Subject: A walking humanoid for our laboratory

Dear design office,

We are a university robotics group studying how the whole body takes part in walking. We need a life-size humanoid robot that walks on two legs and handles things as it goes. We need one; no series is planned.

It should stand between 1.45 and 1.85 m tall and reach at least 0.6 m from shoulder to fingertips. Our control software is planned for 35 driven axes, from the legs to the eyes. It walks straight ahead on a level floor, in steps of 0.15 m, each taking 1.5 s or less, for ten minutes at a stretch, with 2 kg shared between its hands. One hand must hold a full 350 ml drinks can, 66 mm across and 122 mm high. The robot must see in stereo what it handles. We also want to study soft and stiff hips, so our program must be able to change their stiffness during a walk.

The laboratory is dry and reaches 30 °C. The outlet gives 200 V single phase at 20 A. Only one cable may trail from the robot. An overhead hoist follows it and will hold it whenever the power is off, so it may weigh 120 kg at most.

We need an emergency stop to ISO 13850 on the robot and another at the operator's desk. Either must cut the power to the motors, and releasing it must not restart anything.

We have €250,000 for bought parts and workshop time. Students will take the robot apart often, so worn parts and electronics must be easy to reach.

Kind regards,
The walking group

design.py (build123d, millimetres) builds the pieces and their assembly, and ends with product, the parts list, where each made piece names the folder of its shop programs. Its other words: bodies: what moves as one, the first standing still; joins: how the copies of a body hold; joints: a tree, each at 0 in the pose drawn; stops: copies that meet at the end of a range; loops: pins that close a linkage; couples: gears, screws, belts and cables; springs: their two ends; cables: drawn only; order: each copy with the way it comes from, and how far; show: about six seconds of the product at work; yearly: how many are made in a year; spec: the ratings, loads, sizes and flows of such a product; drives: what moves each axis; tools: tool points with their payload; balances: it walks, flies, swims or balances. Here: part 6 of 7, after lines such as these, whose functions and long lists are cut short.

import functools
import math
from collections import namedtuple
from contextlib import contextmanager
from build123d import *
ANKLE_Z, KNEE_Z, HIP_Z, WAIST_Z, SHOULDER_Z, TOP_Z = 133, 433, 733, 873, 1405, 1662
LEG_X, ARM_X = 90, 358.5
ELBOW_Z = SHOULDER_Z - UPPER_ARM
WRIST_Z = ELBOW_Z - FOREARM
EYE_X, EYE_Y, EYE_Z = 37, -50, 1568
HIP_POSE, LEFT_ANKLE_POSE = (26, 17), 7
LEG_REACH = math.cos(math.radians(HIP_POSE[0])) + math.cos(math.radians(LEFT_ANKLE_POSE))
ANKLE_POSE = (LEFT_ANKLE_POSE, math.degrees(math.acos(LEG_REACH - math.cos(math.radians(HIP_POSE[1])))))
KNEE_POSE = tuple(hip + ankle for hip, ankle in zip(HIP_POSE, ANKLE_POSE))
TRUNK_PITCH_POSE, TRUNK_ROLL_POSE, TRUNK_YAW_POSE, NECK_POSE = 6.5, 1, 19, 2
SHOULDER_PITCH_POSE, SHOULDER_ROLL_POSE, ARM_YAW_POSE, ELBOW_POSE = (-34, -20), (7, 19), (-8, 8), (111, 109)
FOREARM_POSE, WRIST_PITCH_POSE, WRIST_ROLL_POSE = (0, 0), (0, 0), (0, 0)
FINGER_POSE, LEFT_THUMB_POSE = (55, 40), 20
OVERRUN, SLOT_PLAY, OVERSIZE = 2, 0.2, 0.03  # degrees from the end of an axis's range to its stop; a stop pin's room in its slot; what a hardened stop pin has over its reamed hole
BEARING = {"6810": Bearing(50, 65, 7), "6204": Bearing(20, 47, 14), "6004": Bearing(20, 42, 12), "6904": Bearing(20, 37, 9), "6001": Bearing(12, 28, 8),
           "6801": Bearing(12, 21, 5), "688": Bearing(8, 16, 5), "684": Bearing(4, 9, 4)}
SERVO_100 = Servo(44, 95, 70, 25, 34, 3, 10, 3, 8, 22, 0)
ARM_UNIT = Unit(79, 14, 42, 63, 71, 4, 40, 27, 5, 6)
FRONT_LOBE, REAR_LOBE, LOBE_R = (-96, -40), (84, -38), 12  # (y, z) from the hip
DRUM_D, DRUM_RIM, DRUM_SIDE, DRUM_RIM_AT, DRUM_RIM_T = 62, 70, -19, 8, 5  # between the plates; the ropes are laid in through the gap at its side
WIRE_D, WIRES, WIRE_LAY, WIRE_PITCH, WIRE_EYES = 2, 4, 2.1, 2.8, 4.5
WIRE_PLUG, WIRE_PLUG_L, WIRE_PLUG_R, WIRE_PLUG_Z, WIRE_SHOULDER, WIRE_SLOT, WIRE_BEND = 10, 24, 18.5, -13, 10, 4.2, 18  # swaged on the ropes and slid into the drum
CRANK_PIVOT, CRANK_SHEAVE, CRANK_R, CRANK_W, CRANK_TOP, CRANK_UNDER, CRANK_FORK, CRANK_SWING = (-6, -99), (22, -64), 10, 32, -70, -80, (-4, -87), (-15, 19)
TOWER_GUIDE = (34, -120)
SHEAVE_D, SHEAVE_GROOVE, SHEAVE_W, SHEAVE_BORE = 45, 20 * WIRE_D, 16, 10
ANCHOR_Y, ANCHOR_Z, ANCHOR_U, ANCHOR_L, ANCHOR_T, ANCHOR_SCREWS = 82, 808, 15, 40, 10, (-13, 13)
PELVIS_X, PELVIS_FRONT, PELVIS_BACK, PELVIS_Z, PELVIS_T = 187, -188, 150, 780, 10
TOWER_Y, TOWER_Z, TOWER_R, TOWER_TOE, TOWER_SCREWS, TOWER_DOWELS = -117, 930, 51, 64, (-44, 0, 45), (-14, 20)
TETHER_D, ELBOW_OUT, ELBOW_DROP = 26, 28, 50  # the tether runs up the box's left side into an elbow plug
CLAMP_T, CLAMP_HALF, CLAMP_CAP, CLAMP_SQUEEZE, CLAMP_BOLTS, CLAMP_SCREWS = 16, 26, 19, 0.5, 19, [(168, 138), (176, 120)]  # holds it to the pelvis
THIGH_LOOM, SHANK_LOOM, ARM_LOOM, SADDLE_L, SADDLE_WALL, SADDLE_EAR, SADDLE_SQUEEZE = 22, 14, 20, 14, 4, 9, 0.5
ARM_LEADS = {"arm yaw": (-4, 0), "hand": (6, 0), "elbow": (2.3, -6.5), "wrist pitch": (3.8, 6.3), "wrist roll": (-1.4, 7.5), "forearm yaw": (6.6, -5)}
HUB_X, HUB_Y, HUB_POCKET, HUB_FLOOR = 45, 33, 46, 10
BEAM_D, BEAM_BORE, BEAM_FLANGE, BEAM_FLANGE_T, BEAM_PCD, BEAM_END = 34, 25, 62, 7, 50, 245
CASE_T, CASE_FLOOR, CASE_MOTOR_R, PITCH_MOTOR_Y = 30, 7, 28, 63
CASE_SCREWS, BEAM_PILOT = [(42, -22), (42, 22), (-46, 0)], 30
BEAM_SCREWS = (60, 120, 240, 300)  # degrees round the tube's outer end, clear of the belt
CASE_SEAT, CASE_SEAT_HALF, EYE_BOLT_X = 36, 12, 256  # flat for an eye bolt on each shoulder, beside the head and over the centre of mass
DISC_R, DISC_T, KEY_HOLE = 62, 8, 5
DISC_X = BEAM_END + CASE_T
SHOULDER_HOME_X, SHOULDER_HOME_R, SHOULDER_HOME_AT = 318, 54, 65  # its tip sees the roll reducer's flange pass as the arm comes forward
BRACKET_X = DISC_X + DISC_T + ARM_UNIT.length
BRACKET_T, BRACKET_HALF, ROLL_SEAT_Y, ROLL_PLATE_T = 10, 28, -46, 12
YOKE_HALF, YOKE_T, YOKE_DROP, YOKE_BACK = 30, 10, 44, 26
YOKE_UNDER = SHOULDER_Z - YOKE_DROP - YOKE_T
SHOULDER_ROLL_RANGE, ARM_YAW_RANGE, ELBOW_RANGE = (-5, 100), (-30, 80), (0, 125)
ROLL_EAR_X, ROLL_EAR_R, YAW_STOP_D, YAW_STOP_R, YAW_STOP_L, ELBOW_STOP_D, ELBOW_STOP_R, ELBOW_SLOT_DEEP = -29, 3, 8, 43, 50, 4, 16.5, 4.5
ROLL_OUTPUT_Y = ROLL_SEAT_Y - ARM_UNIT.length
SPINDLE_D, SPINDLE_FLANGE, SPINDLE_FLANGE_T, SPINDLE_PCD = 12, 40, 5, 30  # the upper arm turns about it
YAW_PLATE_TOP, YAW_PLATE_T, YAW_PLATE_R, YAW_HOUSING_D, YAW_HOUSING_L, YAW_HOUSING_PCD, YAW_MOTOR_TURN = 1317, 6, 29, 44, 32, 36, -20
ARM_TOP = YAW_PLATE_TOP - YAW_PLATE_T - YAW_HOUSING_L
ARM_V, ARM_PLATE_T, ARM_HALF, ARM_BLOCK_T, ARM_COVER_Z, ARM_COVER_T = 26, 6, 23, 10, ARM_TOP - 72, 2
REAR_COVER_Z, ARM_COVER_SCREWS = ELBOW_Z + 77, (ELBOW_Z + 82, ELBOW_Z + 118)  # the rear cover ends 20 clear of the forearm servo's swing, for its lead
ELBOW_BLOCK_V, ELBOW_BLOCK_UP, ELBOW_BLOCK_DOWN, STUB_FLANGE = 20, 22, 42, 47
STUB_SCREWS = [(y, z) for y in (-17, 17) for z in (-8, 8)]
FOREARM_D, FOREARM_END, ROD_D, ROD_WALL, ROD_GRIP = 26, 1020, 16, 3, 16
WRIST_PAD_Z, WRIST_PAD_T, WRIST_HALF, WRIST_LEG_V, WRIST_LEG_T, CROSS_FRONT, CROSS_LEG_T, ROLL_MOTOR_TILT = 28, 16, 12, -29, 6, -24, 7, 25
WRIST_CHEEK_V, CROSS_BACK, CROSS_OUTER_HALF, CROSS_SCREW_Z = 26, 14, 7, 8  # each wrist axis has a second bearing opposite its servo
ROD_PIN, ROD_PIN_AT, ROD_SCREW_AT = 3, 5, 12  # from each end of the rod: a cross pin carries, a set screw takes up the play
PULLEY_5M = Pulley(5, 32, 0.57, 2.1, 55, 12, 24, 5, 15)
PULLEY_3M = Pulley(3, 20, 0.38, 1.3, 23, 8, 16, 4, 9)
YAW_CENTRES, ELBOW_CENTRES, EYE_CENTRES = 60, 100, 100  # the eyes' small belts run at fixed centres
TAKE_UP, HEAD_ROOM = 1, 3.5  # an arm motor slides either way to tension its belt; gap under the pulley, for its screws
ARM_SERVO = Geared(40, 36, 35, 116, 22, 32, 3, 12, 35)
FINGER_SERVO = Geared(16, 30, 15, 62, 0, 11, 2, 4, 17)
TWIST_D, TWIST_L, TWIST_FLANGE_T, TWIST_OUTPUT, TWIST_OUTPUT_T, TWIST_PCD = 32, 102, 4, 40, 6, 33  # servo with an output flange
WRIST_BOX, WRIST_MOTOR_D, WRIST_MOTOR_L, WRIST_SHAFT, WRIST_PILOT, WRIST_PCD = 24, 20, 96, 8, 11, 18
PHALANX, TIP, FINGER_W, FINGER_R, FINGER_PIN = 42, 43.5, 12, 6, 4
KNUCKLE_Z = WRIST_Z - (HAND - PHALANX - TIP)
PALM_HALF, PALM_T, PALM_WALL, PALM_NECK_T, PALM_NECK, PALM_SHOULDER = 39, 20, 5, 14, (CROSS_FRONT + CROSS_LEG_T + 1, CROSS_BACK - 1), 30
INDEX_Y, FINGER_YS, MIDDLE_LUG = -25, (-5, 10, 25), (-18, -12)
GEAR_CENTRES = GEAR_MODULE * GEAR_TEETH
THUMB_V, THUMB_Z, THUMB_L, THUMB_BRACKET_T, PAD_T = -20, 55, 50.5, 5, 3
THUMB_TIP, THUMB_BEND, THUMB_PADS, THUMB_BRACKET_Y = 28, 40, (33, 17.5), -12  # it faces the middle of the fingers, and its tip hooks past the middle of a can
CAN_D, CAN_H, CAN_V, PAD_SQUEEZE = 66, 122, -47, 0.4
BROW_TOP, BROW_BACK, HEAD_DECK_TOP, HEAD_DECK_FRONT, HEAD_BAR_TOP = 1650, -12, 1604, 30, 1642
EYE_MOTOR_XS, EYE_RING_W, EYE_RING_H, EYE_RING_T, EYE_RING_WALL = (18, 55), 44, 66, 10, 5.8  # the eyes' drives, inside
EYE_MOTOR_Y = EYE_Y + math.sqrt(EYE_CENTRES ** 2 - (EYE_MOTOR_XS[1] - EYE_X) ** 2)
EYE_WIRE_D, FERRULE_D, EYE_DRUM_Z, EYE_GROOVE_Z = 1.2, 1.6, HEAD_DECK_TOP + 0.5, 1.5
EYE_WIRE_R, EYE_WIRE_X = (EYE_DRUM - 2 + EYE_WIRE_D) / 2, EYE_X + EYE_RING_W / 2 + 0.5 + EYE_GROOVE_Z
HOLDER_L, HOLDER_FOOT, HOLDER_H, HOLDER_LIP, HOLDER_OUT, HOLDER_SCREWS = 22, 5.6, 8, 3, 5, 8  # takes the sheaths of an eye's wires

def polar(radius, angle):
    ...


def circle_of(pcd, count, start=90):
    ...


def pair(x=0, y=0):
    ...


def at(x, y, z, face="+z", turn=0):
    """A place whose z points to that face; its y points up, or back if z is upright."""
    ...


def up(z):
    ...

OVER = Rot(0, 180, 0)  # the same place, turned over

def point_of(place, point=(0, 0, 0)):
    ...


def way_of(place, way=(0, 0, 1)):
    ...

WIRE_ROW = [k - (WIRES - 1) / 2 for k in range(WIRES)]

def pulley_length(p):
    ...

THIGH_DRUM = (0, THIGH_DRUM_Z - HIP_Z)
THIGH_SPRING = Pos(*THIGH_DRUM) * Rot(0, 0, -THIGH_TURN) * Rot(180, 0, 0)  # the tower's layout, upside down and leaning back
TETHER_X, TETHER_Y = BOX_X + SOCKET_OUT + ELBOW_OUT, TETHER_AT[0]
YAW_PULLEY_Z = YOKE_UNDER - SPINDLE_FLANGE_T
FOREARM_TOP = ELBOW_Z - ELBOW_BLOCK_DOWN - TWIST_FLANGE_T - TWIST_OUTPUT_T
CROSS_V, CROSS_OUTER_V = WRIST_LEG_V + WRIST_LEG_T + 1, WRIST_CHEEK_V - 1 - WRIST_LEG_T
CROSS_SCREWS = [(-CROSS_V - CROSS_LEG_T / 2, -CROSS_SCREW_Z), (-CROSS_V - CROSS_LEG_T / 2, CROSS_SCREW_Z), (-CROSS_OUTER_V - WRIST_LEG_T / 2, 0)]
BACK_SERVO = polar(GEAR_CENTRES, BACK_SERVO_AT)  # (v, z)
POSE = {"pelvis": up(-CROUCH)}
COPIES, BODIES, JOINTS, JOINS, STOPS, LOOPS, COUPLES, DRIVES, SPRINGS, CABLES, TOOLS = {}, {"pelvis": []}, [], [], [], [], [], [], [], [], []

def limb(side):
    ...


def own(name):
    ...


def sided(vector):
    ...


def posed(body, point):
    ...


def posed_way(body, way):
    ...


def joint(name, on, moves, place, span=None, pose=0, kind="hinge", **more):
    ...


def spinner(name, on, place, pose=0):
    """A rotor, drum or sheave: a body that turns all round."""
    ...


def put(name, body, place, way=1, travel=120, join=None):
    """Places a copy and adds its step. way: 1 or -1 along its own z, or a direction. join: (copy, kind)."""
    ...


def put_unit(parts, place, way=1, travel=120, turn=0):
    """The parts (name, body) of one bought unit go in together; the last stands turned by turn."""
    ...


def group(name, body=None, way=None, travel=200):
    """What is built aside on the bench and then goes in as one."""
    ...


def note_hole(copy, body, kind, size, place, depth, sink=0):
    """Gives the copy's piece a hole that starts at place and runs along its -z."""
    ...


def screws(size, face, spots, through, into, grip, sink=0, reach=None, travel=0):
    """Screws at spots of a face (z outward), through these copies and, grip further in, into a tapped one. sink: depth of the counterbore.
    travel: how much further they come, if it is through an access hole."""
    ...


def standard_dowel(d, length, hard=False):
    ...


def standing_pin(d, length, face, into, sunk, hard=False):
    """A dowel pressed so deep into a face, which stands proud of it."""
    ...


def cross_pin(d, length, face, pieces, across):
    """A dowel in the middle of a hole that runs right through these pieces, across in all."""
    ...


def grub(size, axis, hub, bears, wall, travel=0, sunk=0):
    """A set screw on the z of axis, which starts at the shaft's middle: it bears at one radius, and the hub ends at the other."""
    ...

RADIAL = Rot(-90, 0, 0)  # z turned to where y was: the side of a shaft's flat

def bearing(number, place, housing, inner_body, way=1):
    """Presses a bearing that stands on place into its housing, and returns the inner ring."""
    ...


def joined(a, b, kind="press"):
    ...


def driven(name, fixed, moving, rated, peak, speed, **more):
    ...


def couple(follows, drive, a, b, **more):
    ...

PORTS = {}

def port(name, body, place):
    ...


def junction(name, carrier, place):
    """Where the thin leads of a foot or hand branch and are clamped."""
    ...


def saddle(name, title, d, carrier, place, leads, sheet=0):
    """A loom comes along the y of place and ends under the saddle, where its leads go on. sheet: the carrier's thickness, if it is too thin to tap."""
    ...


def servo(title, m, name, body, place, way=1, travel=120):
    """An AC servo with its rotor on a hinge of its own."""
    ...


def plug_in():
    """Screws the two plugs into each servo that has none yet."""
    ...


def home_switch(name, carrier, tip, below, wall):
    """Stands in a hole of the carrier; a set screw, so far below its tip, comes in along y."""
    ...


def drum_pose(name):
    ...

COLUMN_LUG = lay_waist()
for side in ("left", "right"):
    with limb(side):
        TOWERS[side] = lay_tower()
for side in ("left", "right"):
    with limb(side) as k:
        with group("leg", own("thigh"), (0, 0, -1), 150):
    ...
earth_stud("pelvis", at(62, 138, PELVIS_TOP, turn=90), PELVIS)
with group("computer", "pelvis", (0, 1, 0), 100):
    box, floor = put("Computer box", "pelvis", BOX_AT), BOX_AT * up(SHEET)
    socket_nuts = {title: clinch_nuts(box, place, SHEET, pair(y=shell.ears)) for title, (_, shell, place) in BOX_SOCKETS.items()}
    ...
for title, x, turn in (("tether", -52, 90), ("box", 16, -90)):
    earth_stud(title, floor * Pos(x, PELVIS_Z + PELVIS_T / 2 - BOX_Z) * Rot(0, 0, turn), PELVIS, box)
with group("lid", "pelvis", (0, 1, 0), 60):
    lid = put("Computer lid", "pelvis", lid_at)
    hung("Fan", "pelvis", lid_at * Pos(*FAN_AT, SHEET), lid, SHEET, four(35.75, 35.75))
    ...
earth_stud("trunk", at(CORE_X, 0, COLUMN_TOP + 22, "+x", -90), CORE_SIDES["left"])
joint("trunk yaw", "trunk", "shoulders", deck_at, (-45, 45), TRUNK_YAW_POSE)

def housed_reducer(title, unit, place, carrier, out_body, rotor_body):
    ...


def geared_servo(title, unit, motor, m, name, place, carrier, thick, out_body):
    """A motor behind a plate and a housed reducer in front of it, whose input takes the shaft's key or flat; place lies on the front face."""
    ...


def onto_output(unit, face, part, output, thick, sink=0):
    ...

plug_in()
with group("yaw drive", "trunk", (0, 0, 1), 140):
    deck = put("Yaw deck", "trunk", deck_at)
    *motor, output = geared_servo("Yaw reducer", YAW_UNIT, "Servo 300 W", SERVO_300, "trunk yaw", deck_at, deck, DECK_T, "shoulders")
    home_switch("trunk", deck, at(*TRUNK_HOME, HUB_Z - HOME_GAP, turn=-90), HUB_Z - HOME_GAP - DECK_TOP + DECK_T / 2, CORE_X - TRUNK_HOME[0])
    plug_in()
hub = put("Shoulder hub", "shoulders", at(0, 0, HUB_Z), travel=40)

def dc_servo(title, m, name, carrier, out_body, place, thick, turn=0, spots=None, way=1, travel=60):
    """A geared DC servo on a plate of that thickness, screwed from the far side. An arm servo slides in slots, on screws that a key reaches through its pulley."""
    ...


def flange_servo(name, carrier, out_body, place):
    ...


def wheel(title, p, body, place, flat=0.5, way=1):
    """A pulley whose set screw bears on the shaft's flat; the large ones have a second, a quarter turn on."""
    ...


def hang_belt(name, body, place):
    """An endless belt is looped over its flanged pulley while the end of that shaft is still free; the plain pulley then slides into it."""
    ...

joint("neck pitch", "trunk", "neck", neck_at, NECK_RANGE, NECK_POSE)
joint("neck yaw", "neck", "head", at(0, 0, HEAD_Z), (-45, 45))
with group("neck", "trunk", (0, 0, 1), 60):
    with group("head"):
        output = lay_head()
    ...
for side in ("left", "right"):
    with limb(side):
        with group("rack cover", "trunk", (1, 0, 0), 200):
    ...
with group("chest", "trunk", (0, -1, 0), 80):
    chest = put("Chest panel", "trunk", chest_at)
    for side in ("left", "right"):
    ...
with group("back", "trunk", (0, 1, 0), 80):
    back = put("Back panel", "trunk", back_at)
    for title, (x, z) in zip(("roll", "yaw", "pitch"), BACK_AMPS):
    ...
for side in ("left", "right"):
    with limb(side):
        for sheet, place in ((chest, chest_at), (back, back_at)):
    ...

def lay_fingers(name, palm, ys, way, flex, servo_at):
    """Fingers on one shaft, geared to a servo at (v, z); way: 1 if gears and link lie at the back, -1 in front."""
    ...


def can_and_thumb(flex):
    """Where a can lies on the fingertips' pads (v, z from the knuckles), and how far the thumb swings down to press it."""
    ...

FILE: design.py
def lay_hand(k):
    hand, flex = own("hand"), FINGER_POSE[k]
    palm = put("Left palm", hand, at(ARM_X, 0, KNUCKLE_Z, "+x"))
    lay_fingers("index", palm, (INDEX_Y,), -1, flex, (0, GEAR_CENTRES))
    lay_fingers("fingers", palm, FINGER_YS, 1, flex, BACK_SERVO)
    thumb_at, bracket_at = at(ARM_X + THUMB_V, 0, KNUCKLE_Z + THUMB_Z, "-y"), at(ARM_X + THUMB_V, THUMB_BRACKET_Y, KNUCKLE_Z + THUMB_Z, "+y", 180)
    thumb_body = joint(own("thumb"), hand, own("thumb"), thumb_at, (0, 60), can_and_thumb(flex)[1] if k else LEFT_THUMB_POSE)
    with group("thumb", hand, (-1, 0, 0), 30):
        bracket = put("Thumb bracket", hand, bracket_at)
        driven(thumb_body, *dc_servo("Finger servo", FINGER_SERVO, "thumb", bracket, thumb_body, bracket_at * OVER, THUMB_BRACKET_T, 180, pair(y=FINGER_SERVO.pcd / 2)), 0.5, 0.9, 90)
        root = thumb_at * Rot(0, 0, -90)
        thumb = put("Thumb", thumb_body, root, -1, 30)
        grub(3, thumb_at * RADIAL, thumb, FINGER_SERVO.shaft / 2 - 0.5, FINGER_R)
        for start, along in zip((root, root * Pos(0, -THUMB_L) * Rot(0, 0, THUMB_BEND)), THUMB_PADS):
            put("Finger pad", thumb_body, start * Pos(FINGER_R, -along) * Rot(0, 90, 0), 1, 10, (thumb, "glue"))
    screws(2.5, at(ARM_X + PALM_T / 2, THUMB_BRACKET_Y + THUMB_BRACKET_T / 2, KNUCKLE_Z + THUMB_Z, "+x"), pair(y=9), [palm], bracket, PALM_T, 9, reach=5)
    junction("hand", palm, at(ARM_X + PALM_T / 2, 15, KNUCKLE_Z + 54, "+x", 90))
    TOOLS.append({"on": palm.name, "at": posed(hand, (ARM_X + CAN_V, 0, KNUCKLE_Z)), "payload_kg": 1})  # 2 kg in both hands
    return palm


# ---------------------------------------------------------------- arm
ARM_RATING = 7.8, 15, 120  # the amplifier limits the peak to what the belt bears


def wrist_servo(name, shaft_name, carrier, out_body, place, thick, turn):
    case, shaft = put_unit([("Wrist servo case", carrier.body), (shaft_name, out_body)], place, travel=50, turn=turn)
    screws(2.5, place * up(-thick) * OVER, circle_of(WRIST_PCD, 4, 45), [carrier], case, thick, 2.7, reach=5)
    port(name, carrier.body, place * Pos(0, WRIST_BOX / 2 + WRIST_MOTOR_L, WRIST_BOX / 2) * RADIAL)
    driven(own(name), case, shaft, 2.5, 4, 180)
    return shaft


def hold_rod(socket, rod, end, way, across):
    cross_pin(ROD_PIN, 24, at(ARM_X, across / 2, end + way * ROD_PIN_AT, "+y"), [socket, rod], across)
    grub(4, at(ARM_X, 0, end + way * ROD_SCREW_AT, "+y"), socket, ROD_D / 2, across / 2)

def lay_forearm(k):
    elbow, forearm, cross_body, hand = own("elbow block"), own("forearm"), own("wrist cross"), own("hand")
    block = put("Elbow block", elbow, at(ARM_X, 0, ELBOW_Z))
    stubs = []
    for name, way, face in (("Elbow drive stub", -1, "-x"), ("Elbow idle stub", 1, "+x")):
        place = at(ARM_X + way * ELBOW_BLOCK_V, 0, ELBOW_Z, face)
        stubs.append(put(name, elbow, place, travel=20))
        screws(3, place * up(ARM_V - ELBOW_BLOCK_V - 1), STUB_SCREWS, [stubs[-1]], block, ARM_V - ELBOW_BLOCK_V - 1, 3.1, reach=4.2)
    for angle in (ELBOW_RANGE[0], ELBOW_RANGE[1] - 180):
        standing_pin(ELBOW_STOP_D, 8, at(ARM_X + ARM_V - 1, 0, ELBOW_Z, "+x") * Pos(*polar(ELBOW_STOP_R, angle)), stubs[1], 4)
    case, output = flange_servo("forearm yaw", block, forearm, at(ARM_X, 0, ELBOW_Z - ELBOW_BLOCK_DOWN))
    driven(own("forearm yaw"), case, output, 3, 5, 180)
    tube = put("Forearm tube", forearm, at(ARM_X, 0, FOREARM_TOP), -1, 30)
    screws(3, at(ARM_X, 0, FOREARM_TOP - 4, "-z"), circle_of(TWIST_PCD, 4, 45), [tube], output, 4, reach=4)
    rod = put("Forearm rod", forearm, at(ARM_X, 0, WRIST_Z + WRIST_PAD_Z), -1, 30)
    hold_rod(tube, rod, FOREARM_END + ROD_GRIP, -1, FOREARM_D)
    with group("wrist", forearm, (0, 0, -1), 130):
        bracket = put("Wrist bracket", forearm, at(ARM_X, 0, WRIST_Z, "-y"))
        wrist_servo("wrist pitch", "Wrist pitch shaft", bracket, cross_body, at(ARM_X + WRIST_LEG_V, 0, WRIST_Z, "-x"), WRIST_LEG_T, 90)
        with group("cross", cross_body, (1, 0, 0), 60):
            cross = put("Left wrist cross", cross_body, at(ARM_X, 0, WRIST_Z))
            roll_shaft = wrist_servo("wrist roll", "Wrist roll shaft", cross, hand, at(ARM_X, CROSS_FRONT, WRIST_Z, "-y", -ROLL_MOTOR_TILT), CROSS_LEG_T, ROLL_MOTOR_TILT - 90)
        grub(4, at(ARM_X + CROSS_V + CROSS_LEG_T / 2, 0, WRIST_Z, "+y"), cross, WRIST_SHAFT / 2 - 0.5, CROSS_BACK)
        with group("hand", hand, (0, 1, 0), 60):
            palm = lay_hand(k)
        grub(5, at(ARM_X, 0, WRIST_Z, "+x"), palm, WRIST_SHAFT / 2 - 0.5, PALM_NECK_T / 2)
        back_at, cheek_at = at(ARM_X, CROSS_BACK, WRIST_Z, "+y"), at(ARM_X + WRIST_CHEEK_V, 0, WRIST_Z, "+x")
        with group("back plate", cross_body, (0, 1, 0), 30):
            back = put("Wrist back plate", cross_body, back_at)
            joined(bearing("688", back_at, back, hand, -1), roll_shaft)
        screws(3, back_at * up(WRIST_LEG_T), CROSS_SCREWS, [back], cross, WRIST_LEG_T, reach=5.5)
        pin = put(standard_dowel(WRIST_SHAFT, 12), cross_body, at(ARM_X + CROSS_OUTER_V, 0, WRIST_Z, "+x"), 1, 20, (cross, "press"))
        with group("wrist cheek", forearm, (1, 0, 0), 30):
            cheek = put("Wrist cheek", forearm, cheek_at)
            joined(bearing("688", cheek_at, cheek, cross_body, -1), pin)
        screws(4, cheek_at * up(WRIST_LEG_T), [(y, WRIST_PAD_Z + WRIST_PAD_T / 2) for y in (-6, 6)], [cheek], bracket, WRIST_LEG_T)
    hold_rod(bracket, rod, WRIST_Z + WRIST_PAD_Z, 1, 2 * WRIST_HALF)
    return stubs


def lay_upper_arm(k, floor):
    yoke, arm = own("yoke"), own("upper arm")
    spindle = put("Arm spindle", yoke, at(ARM_X, 0, YOKE_UNDER), -1, 20)
    screws(4, at(ARM_X, 0, YOKE_UNDER + YOKE_T), circle_of(SPINDLE_PCD, 4, 45), [floor], spindle, YOKE_T, 4.3, reach=4.5)
    fixed = wheel("Pulley 5M", PULLEY_5M, yoke, at(ARM_X, 0, YAW_PULLEY_Z, "-z"))
    put("Spindle spacer", yoke, at(ARM_X, 0, YAW_PLATE_TOP - YAW_PLATE_T), -1, 60)
    plate_at, pair_width = at(ARM_X, 0, YAW_PLATE_TOP, turn=YAW_MOTOR_TURN), BEARING["6001"].width
    motor_at = plate_at * Pos(0, YAW_CENTRES, -YAW_PLATE_T) * OVER
    motor_body = spinner("arm yaw motor", arm, motor_at)
    band = hang_belt("Yaw belt", arm, plate_at * up(YAW_PULLEY_Z - YAW_PLATE_TOP) * OVER)
    with group("arm yaw", arm, (0, 0, -1), 80):
        housing = put("Yaw housing", arm, at(ARM_X, 0, ARM_TOP))
        for z, way in ((0, -1), (YAW_HOUSING_L - pair_width, 1)):
            joined(bearing("6001", at(ARM_X, 0, ARM_TOP + z), housing, yoke, way), spindle)
        mount = put("Yaw motor plate", arm, plate_at, travel=20)
        screws(3, at(ARM_X, 0, YAW_PLATE_TOP), circle_of(YAW_HOUSING_PCD, 4, 45 + YAW_MOTOR_TURN), [mount], housing, YAW_PLATE_T, 3.2)
        block = put("Arm block", arm, at(ARM_X, 0, ARM_TOP), -1, 20)
        screws(4, at(ARM_X, 0, ARM_TOP - ARM_BLOCK_T, "-z"), circle_of(YAW_HOUSING_PCD, 4, 0), [block], housing, ARM_BLOCK_T, 4.3)
        driven(own("arm yaw"), *dc_servo("Arm servo", ARM_SERVO, "arm yaw", mount, motor_body, motor_at, YAW_PLATE_T), *ARM_RATING)
        driver = wheel("Plain pulley 5M", PULLEY_5M, motor_body, motor_at * up(YAW_PLATE_TOP - YAW_PLATE_T - YAW_PULLEY_Z), way=-1)
    flank = math.degrees(math.acos((YAW_PLATE_R + YAW_STOP_D / 2) / YAW_STOP_R))
    stop = polar(YAW_STOP_R, YAW_MOTOR_TURN - ARM_YAW_RANGE[1] - OVERRUN + flank)
    stop_at = at(ARM_X + stop[0], stop[1], YOKE_UNDER + YOKE_T)
    note_hole(floor, yoke, "bored", YAW_STOP_D, stop_at, YOKE_T)
    put(standard_dowel(YAW_STOP_D, YAW_STOP_L, hard=True), yoke, stop_at * up(-YAW_STOP_L), 1, YAW_STOP_L + 2, (floor, "press"))
    screws(4, at(ARM_X, 0, ARM_TOP - 2, "-z"), [(0, 0)], [put("End washer", yoke, at(ARM_X, 0, ARM_TOP, "-z"), travel=20)], spindle, 2)
    couple(motor_body, own("arm yaw"), driver, fixed, belt=band.name)

    inner_at, outer_at = at(ARM_X - ARM_V, 0, ELBOW_Z, "-x"), at(ARM_X + ARM_V, 0, ELBOW_Z, "+x")
    motor_at = inner_at * Pos(0, ELBOW_CENTRES) * OVER
    motor_body = spinner("elbow motor", arm, motor_at * OVER)
    with group("inner arm plate", arm, (-1, 0, 0), 130):
        inner = put("Inner arm plate", arm, inner_at)
        rings = [bearing("6801", inner_at, inner, own("elbow block"), -1)]
        driven(own("elbow"), *dc_servo("Arm servo", ARM_SERVO, "elbow", inner, motor_body, motor_at, ARM_PLATE_T), *ARM_RATING)
    screws(4, inner_at * up(ARM_PLATE_T), [(y, ARM_TOP - ARM_BLOCK_T / 2 - ELBOW_Z) for y in (-15, 15)], [inner], block, ARM_PLATE_T)
    with group("forearm", arm, (1, 0, 0), 80):
        stubs = lay_forearm(k)

    def cover_onto(cover, face, side, v):
        place = at(ARM_X, int(face[0] + "1") * (ARM_HALF + ARM_COVER_T), 0, face)
        screws(3, place, [(way_of(place, (1, 0, 0)).X * v * (ARM_V + ARM_PLATE_T / 2), z) for z in ARM_COVER_SCREWS], [cover], side, ARM_COVER_T)

    with group("outer arm plate", arm, (1, 0, 0), 90):
        outer = put("Outer arm plate", arm, outer_at)
        rings.append(bearing("6801", outer_at, outer, own("elbow block"), -1))
        rear = put("Rear arm cover", arm, at(ARM_X, ARM_HALF, REAR_COVER_Z, "+y"), travel=20)
        cover_onto(rear, "+y", outer, 1)
    screws(4, outer_at * up(ARM_PLATE_T), [(y, ARM_TOP - ARM_BLOCK_T / 2 - ELBOW_Z) for y in (-15, 15)], [outer], block, ARM_PLATE_T)
    for inner_ring, stub in zip(rings, stubs):
        joined(inner_ring, stub)
    pulley_at = inner_at * up(ARM_PLATE_T + HEAD_ROOM + pulley_length(PULLEY_5M)) * OVER
    follower = wheel("Pulley 5M", PULLEY_5M, own("elbow block"), pulley_at, way=-1)
    band = hang_belt("Elbow belt", arm, pulley_at)
    driver = wheel("Plain pulley 5M", PULLEY_5M, motor_body, pulley_at * Pos(0, ELBOW_CENTRES), way=-1)
    couple(motor_body, own("elbow"), driver, follower, belt=band.name)
    front_at = at(ARM_X, -ARM_HALF, ARM_COVER_Z, "-y")
    with group("arm cover", arm, way_of(front_at), 30):
        front = put("Arm cover", arm, front_at)
        saddle("arm", "Arm saddle", ARM_LOOM, front, front_at * Pos(0, 40, ARM_COVER_T) * Rot(0, 0, -90), ARM_LEADS, ARM_COVER_T)
    for cover, face, side, v in ((front, "-y", inner, -1), (front, "-y", outer, 1), (rear, "+y", inner, -1)):
        cover_onto(cover, face, side, v)


def lay_arm(k):
    bracket_body, yoke = own("shoulder"), own("yoke")
    joint(own("shoulder pitch"), "shoulders", bracket_body, at(BRACKET_X, 0, SHOULDER_Z, "-x"), (-60, 120), SHOULDER_PITCH_POSE[k])
    joint(own("shoulder roll"), bracket_body, yoke, at(ARM_X, ROLL_OUTPUT_Y, SHOULDER_Z, "-y"), SHOULDER_ROLL_RANGE, SHOULDER_ROLL_POSE[k])
    joint(own("arm yaw"), yoke, own("upper arm"), at(ARM_X, 0, ARM_TOP, "-z"), ARM_YAW_RANGE, ARM_YAW_POSE[k])
    joint(own("elbow"), own("upper arm"), own("elbow block"), at(ARM_X, 0, ELBOW_Z, "-x"), ELBOW_RANGE, ELBOW_POSE[k])
    joint(own("forearm yaw"), own("elbow block"), own("forearm"), at(ARM_X, 0, FOREARM_TOP, "-z"), (-90, 90), FOREARM_POSE[k])
    joint(own("wrist pitch"), own("forearm"), own("wrist cross"), at(ARM_X + CROSS_V, 0, WRIST_Z, "+x"), (-18, 62), WRIST_PITCH_POSE[k])
    joint(own("wrist roll"), own("wrist cross"), own("hand"), at(ARM_X, CROSS_FRONT + CROSS_LEG_T, WRIST_Z, "-y"), (-25, 45), WRIST_ROLL_POSE[k])

    beam_spots = [polar(BEAM_PCD / 2, angle) for angle in BEAM_SCREWS]
    tube = put("Shoulder tube", "shoulders", at(HUB_X, 0, SHOULDER_Z, "+x"), travel=30)
    screws(5, at(HUB_X + BEAM_FLANGE_T, 0, SHOULDER_Z, "+x"), circle_of(BEAM_PCD, 4), [tube], hub, BEAM_FLANGE_T, reach=9, travel=BEAM_END - HUB_X)
    case_at, disc_at = at(BEAM_END, 0, SHOULDER_Z, "+x"), at(DISC_X, 0, SHOULDER_Z, "+x")
    motor_at, belt_at = case_at * Pos(PITCH_MOTOR_Y, 0) * OVER, case_at * up(CASE_FLOOR + 1)
    with group("belt case", "shoulders", (1, 0, 0), 120):
        case = put("Belt case", "shoulders", case_at)
        with group("pitch motor", "shoulders", (-1, 0, 0), 50):
            stator, rotor = servo("Servo 100 W", SERVO_100, "shoulder pitch", "shoulders", motor_at * Rot(0, 0, 90))
            driver = wheel("Pulley 3M", PULLEY_3M, rotor.body, belt_at * Pos(PITCH_MOTOR_Y, 0) * Rot(0, 0, -90))
        screws(3, case_at * Pos(PITCH_MOTOR_Y, 0, CASE_FLOOR), circle_of(SERVO_100.pcd, 4, 45), [], stator, CASE_FLOOR)
    screws(5, case_at * up(CASE_T), beam_spots, [case], tube, CASE_T, 12, reach=7)
    eye_at = at(EYE_BOLT_X, 0, SHOULDER_Z + CASE_SEAT, turn=90)
    note_hole(case, "shoulders", "tapped", 8, eye_at, 15.5)
    put("Eye bolt", "shoulders", eye_at, travel=20)
    band = hang_belt("Shoulder belt", "shoulders", belt_at * Rot(0, 0, -90))
    with group("disc", "shoulders", (1, 0, 0), 50):
        disc = put("Shoulder disc", "shoulders", disc_at)
        home_switch("shoulder", disc, at(SHOULDER_HOME_X, 0, SHOULDER_Z, "+x") * Rot(0, 0, SHOULDER_HOME_AT) * Pos(0, SHOULDER_HOME_R), SHOULDER_HOME_X - DISC_X - DISC_T / 2, DISC_R - SHOULDER_HOME_R)
    screws(4, disc_at * up(DISC_T), CASE_SCREWS, [disc], case, DISC_T)
    input_body = spinner("shoulder pitch input", "shoulders", belt_at * OVER)
    with group("pitch reducer", "shoulders", (1, 0, 0), 60):
        _, output, plug, bolt_down = housed_reducer("Pitch reducer", ARM_UNIT, disc_at * up(DISC_T), disc, bracket_body, input_body)
        follower = wheel("Plain pulley 3M", PULLEY_3M, input_body, belt_at, way=-1)
    couple(rotor.body, input_body, driver, follower, belt=band.name)
    bolt_down(DISC_T - 1)
    couple(input_body, own("shoulder pitch"), plug, output, ratio=-100, unit=True)
    driven(own("shoulder pitch"), stator, rotor, 22, 63, 120)

    roll_at = at(ARM_X, ROLL_SEAT_Y, SHOULDER_Z, "-y")
    bracket = put("Shoulder bracket", bracket_body, roll_at, (1, 0, 0), 40)
    onto_output(ARM_UNIT, at(BRACKET_X, 0, SHOULDER_Z, "+x"), bracket, output, BRACKET_T, 5.2)
    *motor, output = geared_servo("Roll reducer", ARM_UNIT, "Servo 100 W", SERVO_100, "shoulder roll", roll_at, bracket, ROLL_PLATE_T, yoke)
    driven(own("shoulder roll"), *motor, 22, 63, 120)
    front_at = at(ARM_X, ROLL_OUTPUT_Y, SHOULDER_Z, "-y")
    front = put("Yoke front", yoke, front_at, travel=30)
    onto_output(ARM_UNIT, front_at, front, output, YOKE_T)
    with group("arm", yoke, (0, 0, -1), 60):
        floor = put("Yoke floor", yoke, at(ARM_X, 0, YOKE_UNDER))
        lay_upper_arm(k, floor)
    screws(5, front_at * up(YOKE_T), [(x, -YOKE_DROP - YOKE_T / 2) for x in (-20, 0, 20)], [front], floor, YOKE_T, reach=12)


for side in ("left", "right"):
    with limb(side) as k:
        lay_arm(k)
plug_in()
with limb("right"):
    (can_v, can_z), _ = can_and_thumb(FINGER_POSE[1])
    can_at = at(ARM_X + can_v, 0, KNUCKLE_Z + can_z, "-y")
    put("Can", joint("can", own("hand"), "can", can_at, (0, CAN_H), kind="slide", loose=True), can_at, travel=130)


# ================================================================ cables
# Limb, diameter, the port it leaves, ports or (body, x, y, z) on its way
BOTH, LEFT, RIGHT = ("left", "right"), ("left",), ("right",)
LEADS = [
    # in the computer box
    (LEFT, 8, "tether socket", ("pelvis", 137, 181, 967), ("pelvis", 135, 178, 810), "mains filter +y -1"),
    (LEFT, 6, "mains filter +x", "logic supply -x"),
    (LEFT, 8, "mains filter +z 1", ("pelvis", 105, 245, 750), ("pelvis", -21, 228, 747), ("pelvis", -78, 206, 763), "contactor 1 -y"),
    (LEFT, 8, "contactor 1 +z", ("pelvis", -95, 262, 829), ("pelvis", -83, 272, 850), ("pelvis", -77, 261, 872), "contactor 2 +z -1"),
    (LEFT, 8, "contactor 2 +z 1", ("pelvis", -131, 276, 901), ("pelvis", -137, 280, 921), "right rack socket"),
    (LEFT, 8, "contactor 2 +z", ("pelvis", -59, 294, 833), ("pelvis", -13, 298, 809), ("pelvis", 124, 276, 821), ("pelvis", 149, 250, 902), "left rack socket"),
    (LEFT, 8, "logic supply -x -1", ("pelvis", 112, 210, 760), ("pelvis", 163, 186, 825), "backplane -x -1"),
    (LEFT, 3, "logic supply +z -1", "fan +z -1"),
    (LEFT, 4, "logic supply +y -1", ("pelvis", -148, 186, 809), ("pelvis", -157, 199, 872), "interlock supply"),
    (LEFT, 3, "contactor 2 +y 1", "interlock coil"),
    (LEFT, 3, "contactor 1 -x 1", ("pelvis", -35, 195, 840), "contactor 2 -x 1"),
    (LEFT, 3, "stop button -1", "interlock stop"),
    (LEFT, 3, "stop button 1", "interlock second stop"),
    (LEFT, 3, "tether socket side -1", ("pelvis", 120, 173, 990), ("pelvis", -12, 197, 995), ("pelvis", -41, 192, 993), "interlock remote stop"),
    (LEFT, 3, "tether socket side 1", ("pelvis", 117, 195, 991), ("pelvis", -8, 205, 996), ("pelvis", -43, 196, 989), "interlock second remote stop"),
    (LEFT, 5, "card 1 +y", ("pelvis", 108, 244, 983), ("pelvis", 122, 207, 993), ("pelvis", 131, 195, 991), "tether socket 1"),
    (LEFT, 3, "start button 1", "interlock start 1"),
    (LEFT, 3, "start button -1", ("pelvis", -159, 212, 899), "contactor 2 +x 1"),
    (LEFT, 3, "contactor 2 +x", ("pelvis", -163, 207, 861), "contactor 1 +x"),
    (LEFT, 3, "contactor 2 +y", ("pelvis", -98, 193, 921), "interlock start -1"),
    (LEFT, 3, "card 8 +y", ("pelvis", -36, 270, 930), "interlock watchdog"),
    (LEFT, 3, "contactor 2 -x -1", ("pelvis", -38, 237, 836), ("pelvis", -38, 245, 835), "card 8 -y"),
    (LEFT, 6, "card 2 +y", ("pelvis", 83, 257, 969), "left rack signal socket 1"),
    (LEFT, 5, "card 4 +y", ("pelvis", 36, 269, 957), ("pelvis", 44, 250, 979), ("pelvis", 69, 237, 981), ("pelvis", 84, 236, 985), "left rack signal socket"),
    (LEFT, 4, "card 5 +y", ("pelvis", 19, 260, 960), ("pelvis", 58, 224, 993), ("pelvis", 70, 223, 989), ("pelvis", 91, 223, 992), "left rack signal socket -1"),
    (LEFT, 6, "card 3 +z 1", ("pelvis", -59, 274, 936), ("pelvis", -71, 264, 943), ("pelvis", -84, 254, 958), "right rack signal socket 1"),
    (LEFT, 4, "card 6 +y", ("pelvis", -7, 260, 978), ("pelvis", -58, 244, 982), ("pelvis", -70, 241, 982), "right rack signal socket"),
    (LEFT, 4, "card 1 +z -1", ("pelvis", 60, 299, 859), ("pelvis", -31, 279, 860), ("pelvis", -75, 271, 899), ("pelvis", -96, 232, 970), "right rack signal socket -1"),
    (LEFT, 3, "backplane -x 1", ("pelvis", 154, 211, 926), ("pelvis", 122, 236, 981), "left rack signal socket side 1"),
    (LEFT, 3, "backplane +x 1", ("pelvis", -79, 176, 945), ("pelvis", -95, 198, 956), "right rack signal socket side -1"),
    (LEFT, 5, "card 7 +z 1", ("pelvis", 52, 299, 908), ("pelvis", 63, 297, 910), ("pelvis", 130, 270, 930), "left leg socket"),
    (LEFT, 5, "card 7 +z -1", ("pelvis", -73, 297, 895), ("pelvis", -86, 290, 900), "right leg socket"),
    (LEFT, 4, "card 8 +z", ("pelvis", 38, 300, 900), ("pelvis", 134, 272, 919), "left leg socket -1"),
    (LEFT, 4, "card 8 +z 1", ("pelvis", -69, 299, 921), ("pelvis", -81, 296, 924), "right leg socket 1"),
    # round the waist
    (BOTH, 12, "rack plug", ("pelvis", 169, 258, 1122), ("trunk", 212, 364, 1191), ("trunk", 103, 177, 1313), "back mains"),
    (BOTH, 18, "rack signal plug", ("pelvis", 128, 307, 1183), ("trunk", 137, 437, 1252), ("trunk", 64, 271, 1359), "back signals"),
    (BOTH, 18, "back leg", ("trunk", 139, 284, 1270), ("trunk", 72, 302, 1205), ("pelvis", 36, 132, 1039), "gland power"),
    (BOTH, 16, "leg plug", ("pelvis", 284, 234, 951), ("pelvis", 291, 192, 1020), ("pelvis", 115, 153, 1069), "gland signals"),
    (BOTH, 7, "gland flexor", ("pelvis", 80, 46, 1021), ("pelvis", 104, -48, 1013), ("pelvis", 110, -144, 985), ("pelvis", 133, -221, 920), "flexor"),
    (BOTH, 5, "gland flexor signal", ("pelvis", 105, 49, 1015), ("pelvis", 123, -39, 1003), ("pelvis", 128, -148, 972), ("pelvis", 148, -204, 917), "flexor signal"),
    (LEFT, 4, "gland flexor spring", ("pelvis", 140, 60, 1005), ("pelvis", 176, -6, 923), ("pelvis", 174, -62, 815), ("pelvis", 155, -98, 788), "flexor spring encoder"),
    (RIGHT, 4, "gland flexor spring", ("pelvis", 161, 75, 1001), ("pelvis", 203, 51, 884), ("pelvis", 184, -56, 801), ("pelvis", 142, -120, 800), "flexor spring encoder"),
    (LEFT, 3, "gland home", ("pelvis", 80, 61, 1005), ("pelvis", 144, 27, 971), ("pelvis", 160, -5, 923), "trunk pitch home"),
    (LEFT, 4, "gland hip", ("pelvis", 150, 84, 795), ("pelvis", 178, 82, 795), ("pelvis", 235, 145, 697), ("pelvis", 243, 260, 496), ("pelvis", 231, 190, 491), ("thigh", 183, 78, 637), "hip encoder"),
    (RIGHT, 4, "gland hip", ("pelvis", 146, 85, 795), ("pelvis", 189, 64, 792), ("pelvis", 217, 37, 738), ("thigh", 180, 12, 689), "hip encoder"),
    (BOTH, 4, "gland extensor spring", ("pelvis", 78, 111, 803), ("pelvis", 114, 97, 812), ("pelvis", 197, 74, 785), ("pelvis", 218, 84, 686), ("thigh", 154, 70, 621), "extensor spring encoder"),
    (LEFT, 7, "trunk pitch amplifier -y 1", ("trunk", -55, 104, 1054), ("pelvis", -121, -30, 1022), "trunk pitch"),
    (LEFT, 5, "trunk pitch amplifier -y", ("trunk", -119, 78, 1025), ("pelvis", -184, -34, 1042), "trunk pitch signal"),
    (LEFT, 7, "trunk roll amplifier -y", ("trunk", 114, 43, 1054), ("trunk", 23, -83, 1040), "trunk roll"),
    (LEFT, 5, "trunk roll amplifier -y -1", ("trunk", 118, 31, 1057), ("trunk", 26, -97, 1047), "trunk roll signal"),
    (LEFT, 6, "trunk yaw amplifier -y 1", ("trunk", -25, 75, 1108), ("trunk", -21, 57, 1111), ("trunk", -33, 27, 1152), ("trunk", -36, 37, 1170), ("trunk", -34, 50, 1183), "trunk yaw"),
    (LEFT, 5, "trunk yaw amplifier -y", ("trunk", 17, 87, 1121), ("trunk", 34, 67, 1168), ("trunk", 29, 77, 1201), "trunk yaw signal"),
    (LEFT, 3, "trunk yaw amplifier -y -1", ("trunk", 28, 93, 1125), ("trunk", 29, 26, 1155), "trunk home"),
    # legs
    (LEFT, 22, "gland loom", ("pelvis", 240, 132, 1107), ("pelvis", 355, 67, 998), ("pelvis", 328, 29, 796), ("thigh", 341, -126, 667), ("thigh", 255, -168, 571), "thigh loom"),
    (RIGHT, 22, "gland loom", ("pelvis", 210, 132, 1094), ("pelvis", 312, 126, 1052), ("pelvis", 284, 19, 838), ("thigh", 211, -141, 718), ("thigh", 189, -140, 566), "thigh loom"),
    (LEFT, 14, "thigh loom shank", ("thigh", 199, 22, 500), ("thigh", 211, 44, 488), ("shank", 268, 120, 263), ("shank", 245, 110, 210), "shank loom"),
    (RIGHT, 14, "thigh loom shank", ("thigh", 173, 3, 522), ("thigh", 176, 23, 521), ("shank", 210, 139, 310), ("shank", 194, 104, 210), "shank loom"),
    (BOTH, 7, "thigh loom extensor", ("thigh", 249, 60, 546), ("thigh", 215, 97, 554), "extensor"),
    (BOTH, 5, "thigh loom extensor signal", ("thigh", 156, 40, 526), ("thigh", 178, 85, 551), "extensor signal"),
    (BOTH, 7, "thigh loom knee", ("thigh", 220, 14, 545), ("thigh", 179, 81, 515), "knee"),
    (BOTH, 5, "thigh loom knee signal", ("thigh", 189, 3, 521), ("thigh", 193, 61, 498), "knee signal"),
    (BOTH, 4, "thigh loom knee encoder", ("thigh", 152, -1, 517), ("thigh", 120, 57, 514), ("thigh", 52, 95, 479), ("thigh", 28, 53, 395), "knee encoder"),
    (BOTH, 7, "shank loom ankle", ("shank", 87, 64, 186), ("shank", 88, 56, 217), ("shank", 109, 46, 230), "ankle"),
    (BOTH, 5, "shank loom ankle signal", ("shank", 91, 61, 192), ("shank", 108, 56, 231), ("shank", 167, 46, 214), "ankle signal"),
    (BOTH, 4, "shank loom ankle encoder", ("shank", 60, 60, 134), ("shank", 38, 47, 95), "ankle encoder"),
    (BOTH, 5, "shank loom foot", ("shank", 77, 62, 186), ("shank", 68, 74, 190), ("foot", 57, 98, 72), "foot junction +x"),
    (BOTH, 3, "foot junction +z", ("foot", 39, 67, 96), "foot sensor 1"),
    (BOTH, 3, "foot junction -y", ("foot", 137, 68, 101), "foot sensor 3"),
    (BOTH, 3, "foot junction -x 1", ("foot", 37, 7, 82), ("foot", 18, -70, 103), ("foot", 18, -98, 107), "foot sensor 0"),
    (BOTH, 3, "foot junction -y -1", ("foot", 125, 35, 74), ("foot", 153, -72, 96), ("foot", 154, -82, 99), "foot sensor 2"),
    # racks and chest: each amplifier has its own fused power lead, which also brings its motor's phases back, and its own signal lead
    (BOTH, 7, "rack power 6", ("trunk", 165, 75, 1321), "amplifier 6 power"),
    (BOTH, 7, "rack power 5", "power inlet 5", ("trunk", 163, 17, 1321), "amplifier 4 power"),
    (BOTH, 7, "rack power 4", "power inlet 4", ("trunk", 163, -14, 1336), "amplifier 2 power"),
    (BOTH, 7, "rack power 1", "power inlet 1", ("trunk", 177, 50, 1298), ("trunk", 178, 47, 1267), "amplifier 5 power"),
    (BOTH, 7, "rack power 2", "power inlet 2", ("trunk", 179, 35, 1299), ("trunk", 172, 16, 1257), "amplifier 3 power"),
    (BOTH, 7, "rack power 3", "power inlet 3", ("trunk", 181, -6, 1299), ("trunk", 175, -38, 1260), "amplifier 1 power"),
    (BOTH, 6, "rack signal 1", "signal inlet 1", ("trunk", 146, 37, 1328), "amplifier 6 signal"),
    (BOTH, 6, "rack signal 2", "signal inlet 2", ("trunk", 115, 42, 1332), ("trunk", 143, 19, 1298), ("trunk", 156, 22, 1270), "amplifier 5 signal"),
    (BOTH, 6, "rack signal 6", "signal inlet 6", ("trunk", 131, 12, 1331), ("trunk", 143, 1, 1328), "amplifier 4 signal"),
    (BOTH, 6, "rack signal 3", "signal inlet 3", ("trunk", 121, -3, 1334), ("trunk", 140, -33, 1312), ("trunk", 159, -31, 1260), "amplifier 3 signal"),
    (BOTH, 6, "rack signal 5", "signal inlet 5", ("trunk", 130, -30, 1336), ("trunk", 145, -51, 1330), "amplifier 2 signal"),
    (BOTH, 6, "rack signal 4", "signal inlet 4", ("trunk", 127, -35, 1340), ("trunk", 163, -83, 1303), ("trunk", 167, -87, 1269), "amplifier 1 signal"),
    (BOTH, 3, "rack signal 0", "signal inlet 0", ("trunk", 99, 71, 1324), ("trunk", 100, 72, 1295), ("trunk", 103, 78, 1226), ("trunk", 114, 74, 1151), ("trunk", 115, 65, 1133), "rack fan +y"),
    (BOTH, 6, "back supply", ("trunk", 229, 95, 1347), ("trunk", 235, 83, 1336), "motor supply +x 1"),
    (LEFT, 8, "back waist", ("trunk", 121, 194, 1266), "trunk roll amplifier +z"),
    (LEFT, 6, "back waist signal", ("trunk", 109, 192, 1255), "trunk roll amplifier +z -1"),
    (RIGHT, 8, "back waist", ("trunk", 121, 194, 1266), "trunk pitch amplifier +z"),
    (RIGHT, 6, "back waist signal", ("trunk", 92, 250, 1237), "trunk pitch amplifier +z 1"),
    (LEFT, 8, "back yaw", ("trunk", 31, 109, 1318), ("trunk", 17, 111, 1314), ("trunk", 4, 113, 1302), "trunk yaw amplifier +y"),
    (LEFT, 6, "back yaw signal", "trunk yaw amplifier +y -1"),
    (RIGHT, 4, "back camera", "camera unit -y -1"),
    (BOTH, 5, "motor supply -x -1", ("trunk", 207, -117, 1313), ("trunk", 187, -138, 1298), "arm amplifier +x -1"),
    (BOTH, 4, "hand amplifier +y", "arm amplifier -y"),
    (BOTH, 8, "arm amplifier +x 1", ("trunk", 194, -133, 1347), ("trunk", 194, -108, 1370), ("trunk", 175, -41, 1378), ("trunk", 207, 7, 1375), ("trunk", 239, 35, 1365), ("trunk", 249, 84, 1345), "back arm amplifier"),
    (BOTH, 8, "hand amplifier +x", ("trunk", 197, -151, 1232), ("trunk", 221, -123, 1356), ("trunk", 229, -73, 1365), ("trunk", 252, 23, 1353), ("trunk", 252, 62, 1335), "back hand amplifier"),
    (BOTH, 9, "arm amplifier signal", ("trunk", 216, -112, 1338), ("trunk", 216, -92, 1365), ("trunk", 200, -38, 1378), ("trunk", 243, 18, 1364), ("trunk", 257, 85, 1339), "back arm signal"),
    (BOTH, 9, "hand amplifier signal", ("trunk", 226, -146, 1259), ("trunk", 227, -131, 1344), ("trunk", 241, -59, 1362), ("trunk", 262, 30, 1347), ("trunk", 256, 92, 1325), "back hand signal"),
    (LEFT, 12, "head amplifier -y 1", ("trunk", 47, -102, 1069), ("trunk", 120, 29, 1082), ("trunk", 151, 154, 1162), ("trunk", 123, 209, 1308), "back head amplifier"),
    # head
    (LEFT, 8, "back head", ("trunk", 65, 192, 1353), ("trunk", -2, 177, 1398), ("trunk", -11, 161, 1427), ("head", 2, 80, 1498), "head lead"),
    (RIGHT, 5, "camera unit +y -1", ("trunk", 32, 116, 1449), ("head", 35, 127, 1553), ("head", 22, 122, 1555), "camera lead"),
    (LEFT, 4, "back neck", ("trunk", 47, 182, 1358), ("trunk", -13, 172, 1388), ("trunk", -68, 140, 1415), ("trunk", -118, 80, 1454), "neck pitch"),
    (LEFT, 4, "head loom neck yaw", ("head", 1, 30, 1526), ("head", 0, 16, 1665), ("head", -2, 4, 1664), "neck yaw"),
    (BOTH, 2.5, "head loom eye pitch", ("head", 16, 49, 1507), "eye pitch"),
    (BOTH, 2.5, "head loom eye yaw", ("head", 23, 30, 1496), ("head", 34, 30, 1494), "eye yaw"),
    (BOTH, 2.5, "head loom eye pitch encoder", ("head", -2, 45, 1515), ("head", 2, 67, 1582), ("head", 7, 80, 1604), "eye pitch encoder"),
    (BOTH, 2.5, "head loom eye yaw encoder", ("head", 5, 55, 1504), ("head", 60, 48, 1506), ("head", 56, 82, 1592), "eye yaw encoder"),
    (BOTH, 3, "head loom camera", ("head", 39, 27, 1502), ("head", 43, 26, 1505), ("head", 55, 20, 1555), "camera"),
    # arms
    (BOTH, 7, "back pitch", ("trunk", 187, 198, 1338), ("trunk", 229, 225, 1353), ("shoulders", 227, 205, 1430), "shoulder pitch"),
    (BOTH, 5, "back pitch signal", ("trunk", 165, 200, 1340), ("trunk", 192, 224, 1348), ("shoulders", 182, 193, 1420), "shoulder pitch signal"),
    (BOTH, 3, "back home", ("trunk", 113, 181, 1359), ("trunk", 105, 184, 1365), ("shoulders", 78, 103, 1455), ("shoulders", 190, -28, 1429), "shoulder home"),
    (LEFT, 10, "back roll", ("trunk", 206, 238, 1303), ("trunk", 330, 336, 1399), ("shoulders", 288, 88, 1462), ("shoulders", 284, -8, 1524), "shoulder roll"),
    (RIGHT, 10, "back roll", ("trunk", 232, 203, 1332), ("trunk", 273, 197, 1322), ("shoulders", 302, 104, 1406), ("shoulders", 273, 16, 1490), ("shoulders", 313, -18, 1505), "shoulder roll"),
    (LEFT, 5, "back roll signal", ("trunk", 185, 248, 1357), ("trunk", 301, 239, 1414), ("shoulders", 256, 103, 1459), ("shoulders", 267, 46, 1488), "shoulder roll signal"),
    (RIGHT, 5, "back roll signal", ("trunk", 203, 202, 1346), ("trunk", 253, 219, 1381), ("shoulders", 306, 55, 1422), ("shoulders", 301, 16, 1486), "shoulder roll signal"),
    (LEFT, 20, "back arm", ("trunk", 212, 243, 1269), ("trunk", 229, 261, 1067), ("upper arm", 175, -116, 1094), ("upper arm", 222, -99, 1233), "arm loom"),
    (RIGHT, 20, "back arm", ("trunk", 271, 272, 1284), ("trunk", 338, 163, 1122), ("upper arm", 199, -40, 1146), ("upper arm", 247, -62, 1214), "arm loom"),
    (LEFT, 12, "arm loom arm yaw", ("upper arm", 443, -4, 1273), ("upper arm", 458, 24, 1283), ("upper arm", 440, 117, 1275), ("upper arm", 403, 178, 1178), ("upper arm", 397, 116, 1132), "arm yaw"),
    (RIGHT, 12, "arm loom arm yaw", ("upper arm", 438, -25, 1248), ("upper arm", 485, -25, 1193), ("upper arm", 435, 11, 1123), "arm yaw"),
    (BOTH, 6, "arm loom elbow", ("upper arm", 459, -29, 1302), ("upper arm", 480, -8, 1276), "elbow"),
    (BOTH, 4, "arm loom forearm yaw", ("upper arm", 394, -38, 1266), ("upper arm", 423, -51, 1219), ("upper arm", 410, -20, 1154), ("elbow block", 389, 31, 1153), ("elbow block", 362, 54, 1185), ("elbow block", 355, 44, 1227), "forearm yaw"),
    (BOTH, 5, "arm loom wrist pitch", ("upper arm", 404, -58, 1200), ("upper arm", 362, -67, 1112), ("forearm", 317, 5, 1029), "wrist pitch"),
    (BOTH, 5, "arm loom wrist roll", ("upper arm", 381, -43, 1236), ("upper arm", 402, -75, 1120), ("forearm", 471, -79, 1041), "wrist roll"),
    (BOTH, 8, "arm loom hand", ("upper arm", 419, -88, 1235), ("upper arm", 402, -52, 1136), ("forearm", 368, 51, 1107), ("forearm", 366, 35, 912), "hand junction +x"),
    (BOTH, 2, "hand junction -x 1", ("hand", 373, 22, 817), "index -x"),
    (BOTH, 2, "hand junction -x", ("hand", 399, -9, 807), "fingers +x"),
    (BOTH, 2.5, "hand junction +y", ("hand", 369, -90, 849), "thumb"),
    # protective earth
    (LEFT, 4, "tether socket -1", ("pelvis", 134, 165, 896), ("pelvis", 133, 157, 801), "tether earth"),
    (LEFT, 4, "box earth", ("pelvis", -75, 218, 792), ("pelvis", -71, 255, 789), "lid earth"),
    (LEFT, 5, "pelvis earth", ("pelvis", 12, 138, 801), ("pelvis", 3, 131, 958), ("trunk", 54, 87, 1085), "trunk earth"),
]
TETHER_WAY = [(215, 195, 330), (330, 315, 80), (530, 530, 14), (850, 780, 14)]


def sweep_through(d, start, stops, end=None, finish="black rubber"):
    """A cable from a port through stops to a port. It passes a stop that is a port in its direction, and a stop (body, point) along the circle through its neighbours."""
    points = [Vector(start[1]), *(Vector(stop[1]) for stop in stops), *([Vector(end[1])] if end else [])]
    chords = [b - a for a, b in zip(points, points[1:])]
    ways = [(a / a.length ** 2 + b / b.length ** 2).normalized() for a, b in zip(chords, chords[1:] + chords[-1:])]
    through = [start, *([body, list(point), *(given or [[round(c, 4) for c in way]])] for (body, point, *given), way in zip(stops, ways))]
    CABLES.append({"d": d, "finish": finish, "through": through + ([[end[0], end[1], [-c for c in end[2]]]] if end else [])})


def either(name, known):
    return own(name) if own(name) in known else name


def wire(d, *stops):
    """stops: (body, place) in the straight stance; the wire runs along each place's y."""
    CABLES.append({"d": d, "finish": "bright steel", "through": [[body, posed(body, point_of(place)), posed_way(body, way_of(place, (0, 1, 0)))] for body, place in stops]})

def hip_wire(name, carrier, drum_at, sheaves, end):
    """Four steel ropes 7 x 49 of 2.8 kN each, swaged to one length under load: from their sleeve half a turn or more round the drum, over the sheaves (body, centre, radius),
    to their pin (body, centre). Radii count as in round_about. The swaged eyes round the pin are left out"""
    into_drum = (POSE[carrier] * Pos(sided(drum_at.position))).inverse()
    rounds = [(carrier, drum_at.position, math.copysign((DRUM_D + WIRE_D) / 2, sheaves[0][2])), *sheaves, (*end, 0)]
    centres = [point_of(into_drum * POSE[body], sided(centre)) for body, centre, _ in rounds]

    def touch(body, k, radius, heading, u=0):
        out = polar(radius, heading - 90)
        seen = POSE[body].inverse() * POSE[carrier]
        point = point_of(seen, sided(drum_at.position) + centres[k] + sided((u, *out)))
        return body, Location(Plane(sided(point), (1, 0, 0), sided(way_of(seen, (0, *polar(1, heading + 90))))))

    runs = [math.degrees(math.atan2(b.Z - a.Z, b.Y - a.Y) - math.asin((rb - ra) / (b - a).length)) for a, b, (*_, ra), (*_, rb) in zip(centres, centres[1:], rounds, rounds[1:])]
    radius = rounds[0][2]
    way, first = math.copysign(1, radius), 180 * (radius > 0) + drum_pose(name)
    lead_out, arcs, drum = 105, 10, own(f"{name} drum")
    wrap = 180 + (way * (runs[0] - first) - lead_out - 180) % 360
    for row in WIRE_ROW:
        stops = [(drum, touch(drum, 0, way * WIRE_PLUG_R, first, WIRE_PLUG_Z + row * WIRE_LAY)[1] * Pos(0, WIRE_SHOULDER))]
        stops += [touch(drum if k < arcs else carrier, 0, radius, first + way * (lead_out + wrap * k / arcs), WIRE_PLUG_Z * (1 - k / arcs) ** 2 + row * WIRE_LAY) for k in range(arcs + 1)]
        for k, (body, _, on_sheave) in enumerate(sheaves, 1):
            stops += [touch(body, k, on_sheave, heading, row * WIRE_PITCH) for heading in runs[k - 1:k + 1]]
        body, pin = touch(end[0], -1, 0, runs[-1], row * WIRE_EYES)
        wire(WIRE_D, *stops, (body, pin * Pos(0, -SHEAVE_BORE / 2)))


for sides, d, start, *stops, end in LEADS:
    for side in sides:
        with limb(side):
            way = [PORTS[own(stop)] if isinstance(stop, str) else (either(stop[0], POSE), posed(either(stop[0], POSE), stop[1:])) for stop in stops]
            sweep_through(d, PORTS[either(start, PORTS)], way, PORTS[either(end, PORTS)], "green plastic" if end.endswith("earth") else "black rubber")
sweep_through(TETHER_D, PORTS["tether plug"], [("pelvis", point) for point in (*(posed("pelvis", (TETHER_X, TETHER_Y, PELVIS_Z - z)) for z in (-CLAMP_T, 2 * CLAMP_T)), *TETHER_WAY)])
for side in BOTH:
    with limb(side):
        thigh, hip_at, tower_at = own("thigh"), at(LEG_X, 0, HIP_Z, "+x"), at(LEG_X, TOWER_Y, TOWER_Z, "+x")
        on_sheave = (SHEAVE_GROOVE + WIRE_D) / 2
        hip_wire("flexor", "pelvis", tower_at, [(own("flexor crank"), point_of(tower_at, CRANK_SHEAVE), -on_sheave), ("pelvis", point_of(tower_at, TOWER_GUIDE), on_sheave)],
                 (thigh, point_of(hip_at, FRONT_LOBE)))
        hip_wire("extensor", thigh, hip_at * Pos(*THIGH_DRUM), [(own("extensor crank"), point_of(hip_at * THIGH_SPRING, CRANK_SHEAVE), on_sheave), (thigh, point_of(hip_at, REAR_LOBE), on_sheave)],
                 ("pelvis", Vector(LEG_X, ANCHOR_Y, ANCHOR_Z)))
        for way in (-1, 1):  # a pair of wires from each eye to its motor, in sheaths that hang slack between the holders
            z, x, level = EYE_Z + way * EYE_WIRE_R, EYE_MOTOR_XS[0] - way * EYE_WIRE_R, EYE_DRUM_Z + EYE_GROOVE_Z
            wire(EYE_WIRE_D, (own("eye"), at(EYE_WIRE_X, EYE_Y, z)), (own("eye ring"), at(EYE_WIRE_X, EYE_Y + EYE_RING_T / 2 + HOLDER_H, z)), ("head", at(52, 6, z - 14, turn=90)),
                 ("head", at(x, HEAD_DECK_FRONT - HOLDER_H, level)), (own("eye pitch motor"), at(x, EYE_MOTOR_Y, level)))


STEP_SECONDS, STEP_LIFT, STEP_KEYS, SWAY, SWING = 1.28, 35, 4, 7, 12
LEG_LINK = HIP_Z - KNEE_Z
ANKLE_AHEAD = [LEG_LINK * (math.sin(math.radians(hip)) - math.sin(math.radians(ankle))) for hip, ankle in zip(HIP_POSE, ANKLE_POSE)]


def leg_angles(k, ahead, lift):
    """Hip, knee and ankle that hold a level foot so far ahead of the hip and above the floor."""
    drop = LEG_LINK * LEG_REACH - lift
    lean, bend = math.degrees(math.atan2(ahead, drop)), math.degrees(math.acos(math.hypot(ahead, drop) / (2 * LEG_LINK)))
    angles = {"hip": lean + bend - HIP_POSE[k], "knee": 2 * bend - KNEE_POSE[k], "ankle": bend - lean - ANKLE_POSE[k]}
    return {f"{BOTH[k]} {name}": round(angle, 2) for name, angle in angles.items()}


SHOW = []
for key in range(1, 4 * STEP_KEYS + 1):
    phase = math.pi * key / STEP_KEYS
    passed, sway = (1 - math.cos(phase)) / 2, math.sin(phase)
    move = {"trunk roll": SWAY * sway, "trunk pitch": -3 * abs(sway), "trunk yaw": -2 * SWING * passed, "neck yaw": SWING * passed,
            "left shoulder pitch": 2 * SWING * passed, "right shoulder pitch": -SWING * passed}
    for k, way in enumerate((-1, 1)):
        move |= leg_angles(k, ANKLE_AHEAD[k] + passed * (ANKLE_AHEAD[1 - k] - ANKLE_AHEAD[k]), 0.5 + STEP_LIFT * max(0, way * sway))
    SHOW.append({"move": {name: round(value, 2) for name, value in move.items()}, "seconds": STEP_SECONDS / STEP_KEYS, "steady": True})
EYES = [[f"{side} eye {name}" for side in BOTH] for name in ("yaw", "pitch")]
SHOW += [
    {"move": {"trunk yaw": -TRUNK_YAW_POSE, "trunk pitch": -TRUNK_PITCH_POSE, "right shoulder pitch": 65, "right shoulder roll": -10, "right elbow": -60, "right wrist pitch": 8,
              "left shoulder pitch": 100, "left shoulder roll": 30, "left elbow": -15, "left index": -50, "left fingers": -50, "left thumb": -LEFT_THUMB_POSE,
              "neck yaw": -30, "neck pitch": 8, **dict.fromkeys(EYES[0], -20), **dict.fromkeys(EYES[1], 20)}, "seconds": 1.4},
    {"move": {"left arm yaw": 30, "left forearm yaw": 70, "left wrist pitch": 30, "left wrist roll": 30, "right arm yaw": -15, "right forearm yaw": 10, "right wrist roll": 10,
              "neck yaw": 20, "neck pitch": -12, **dict.fromkeys(EYES[0], 25), **dict.fromkeys(EYES[1], -10)}, "seconds": 0.8},
    {"move": {"left arm yaw": -10, "left wrist pitch": -10, "left wrist roll": -15, "neck yaw": 0, **dict.fromkeys(EYES[0], 0)}, "seconds": 0.7},
]
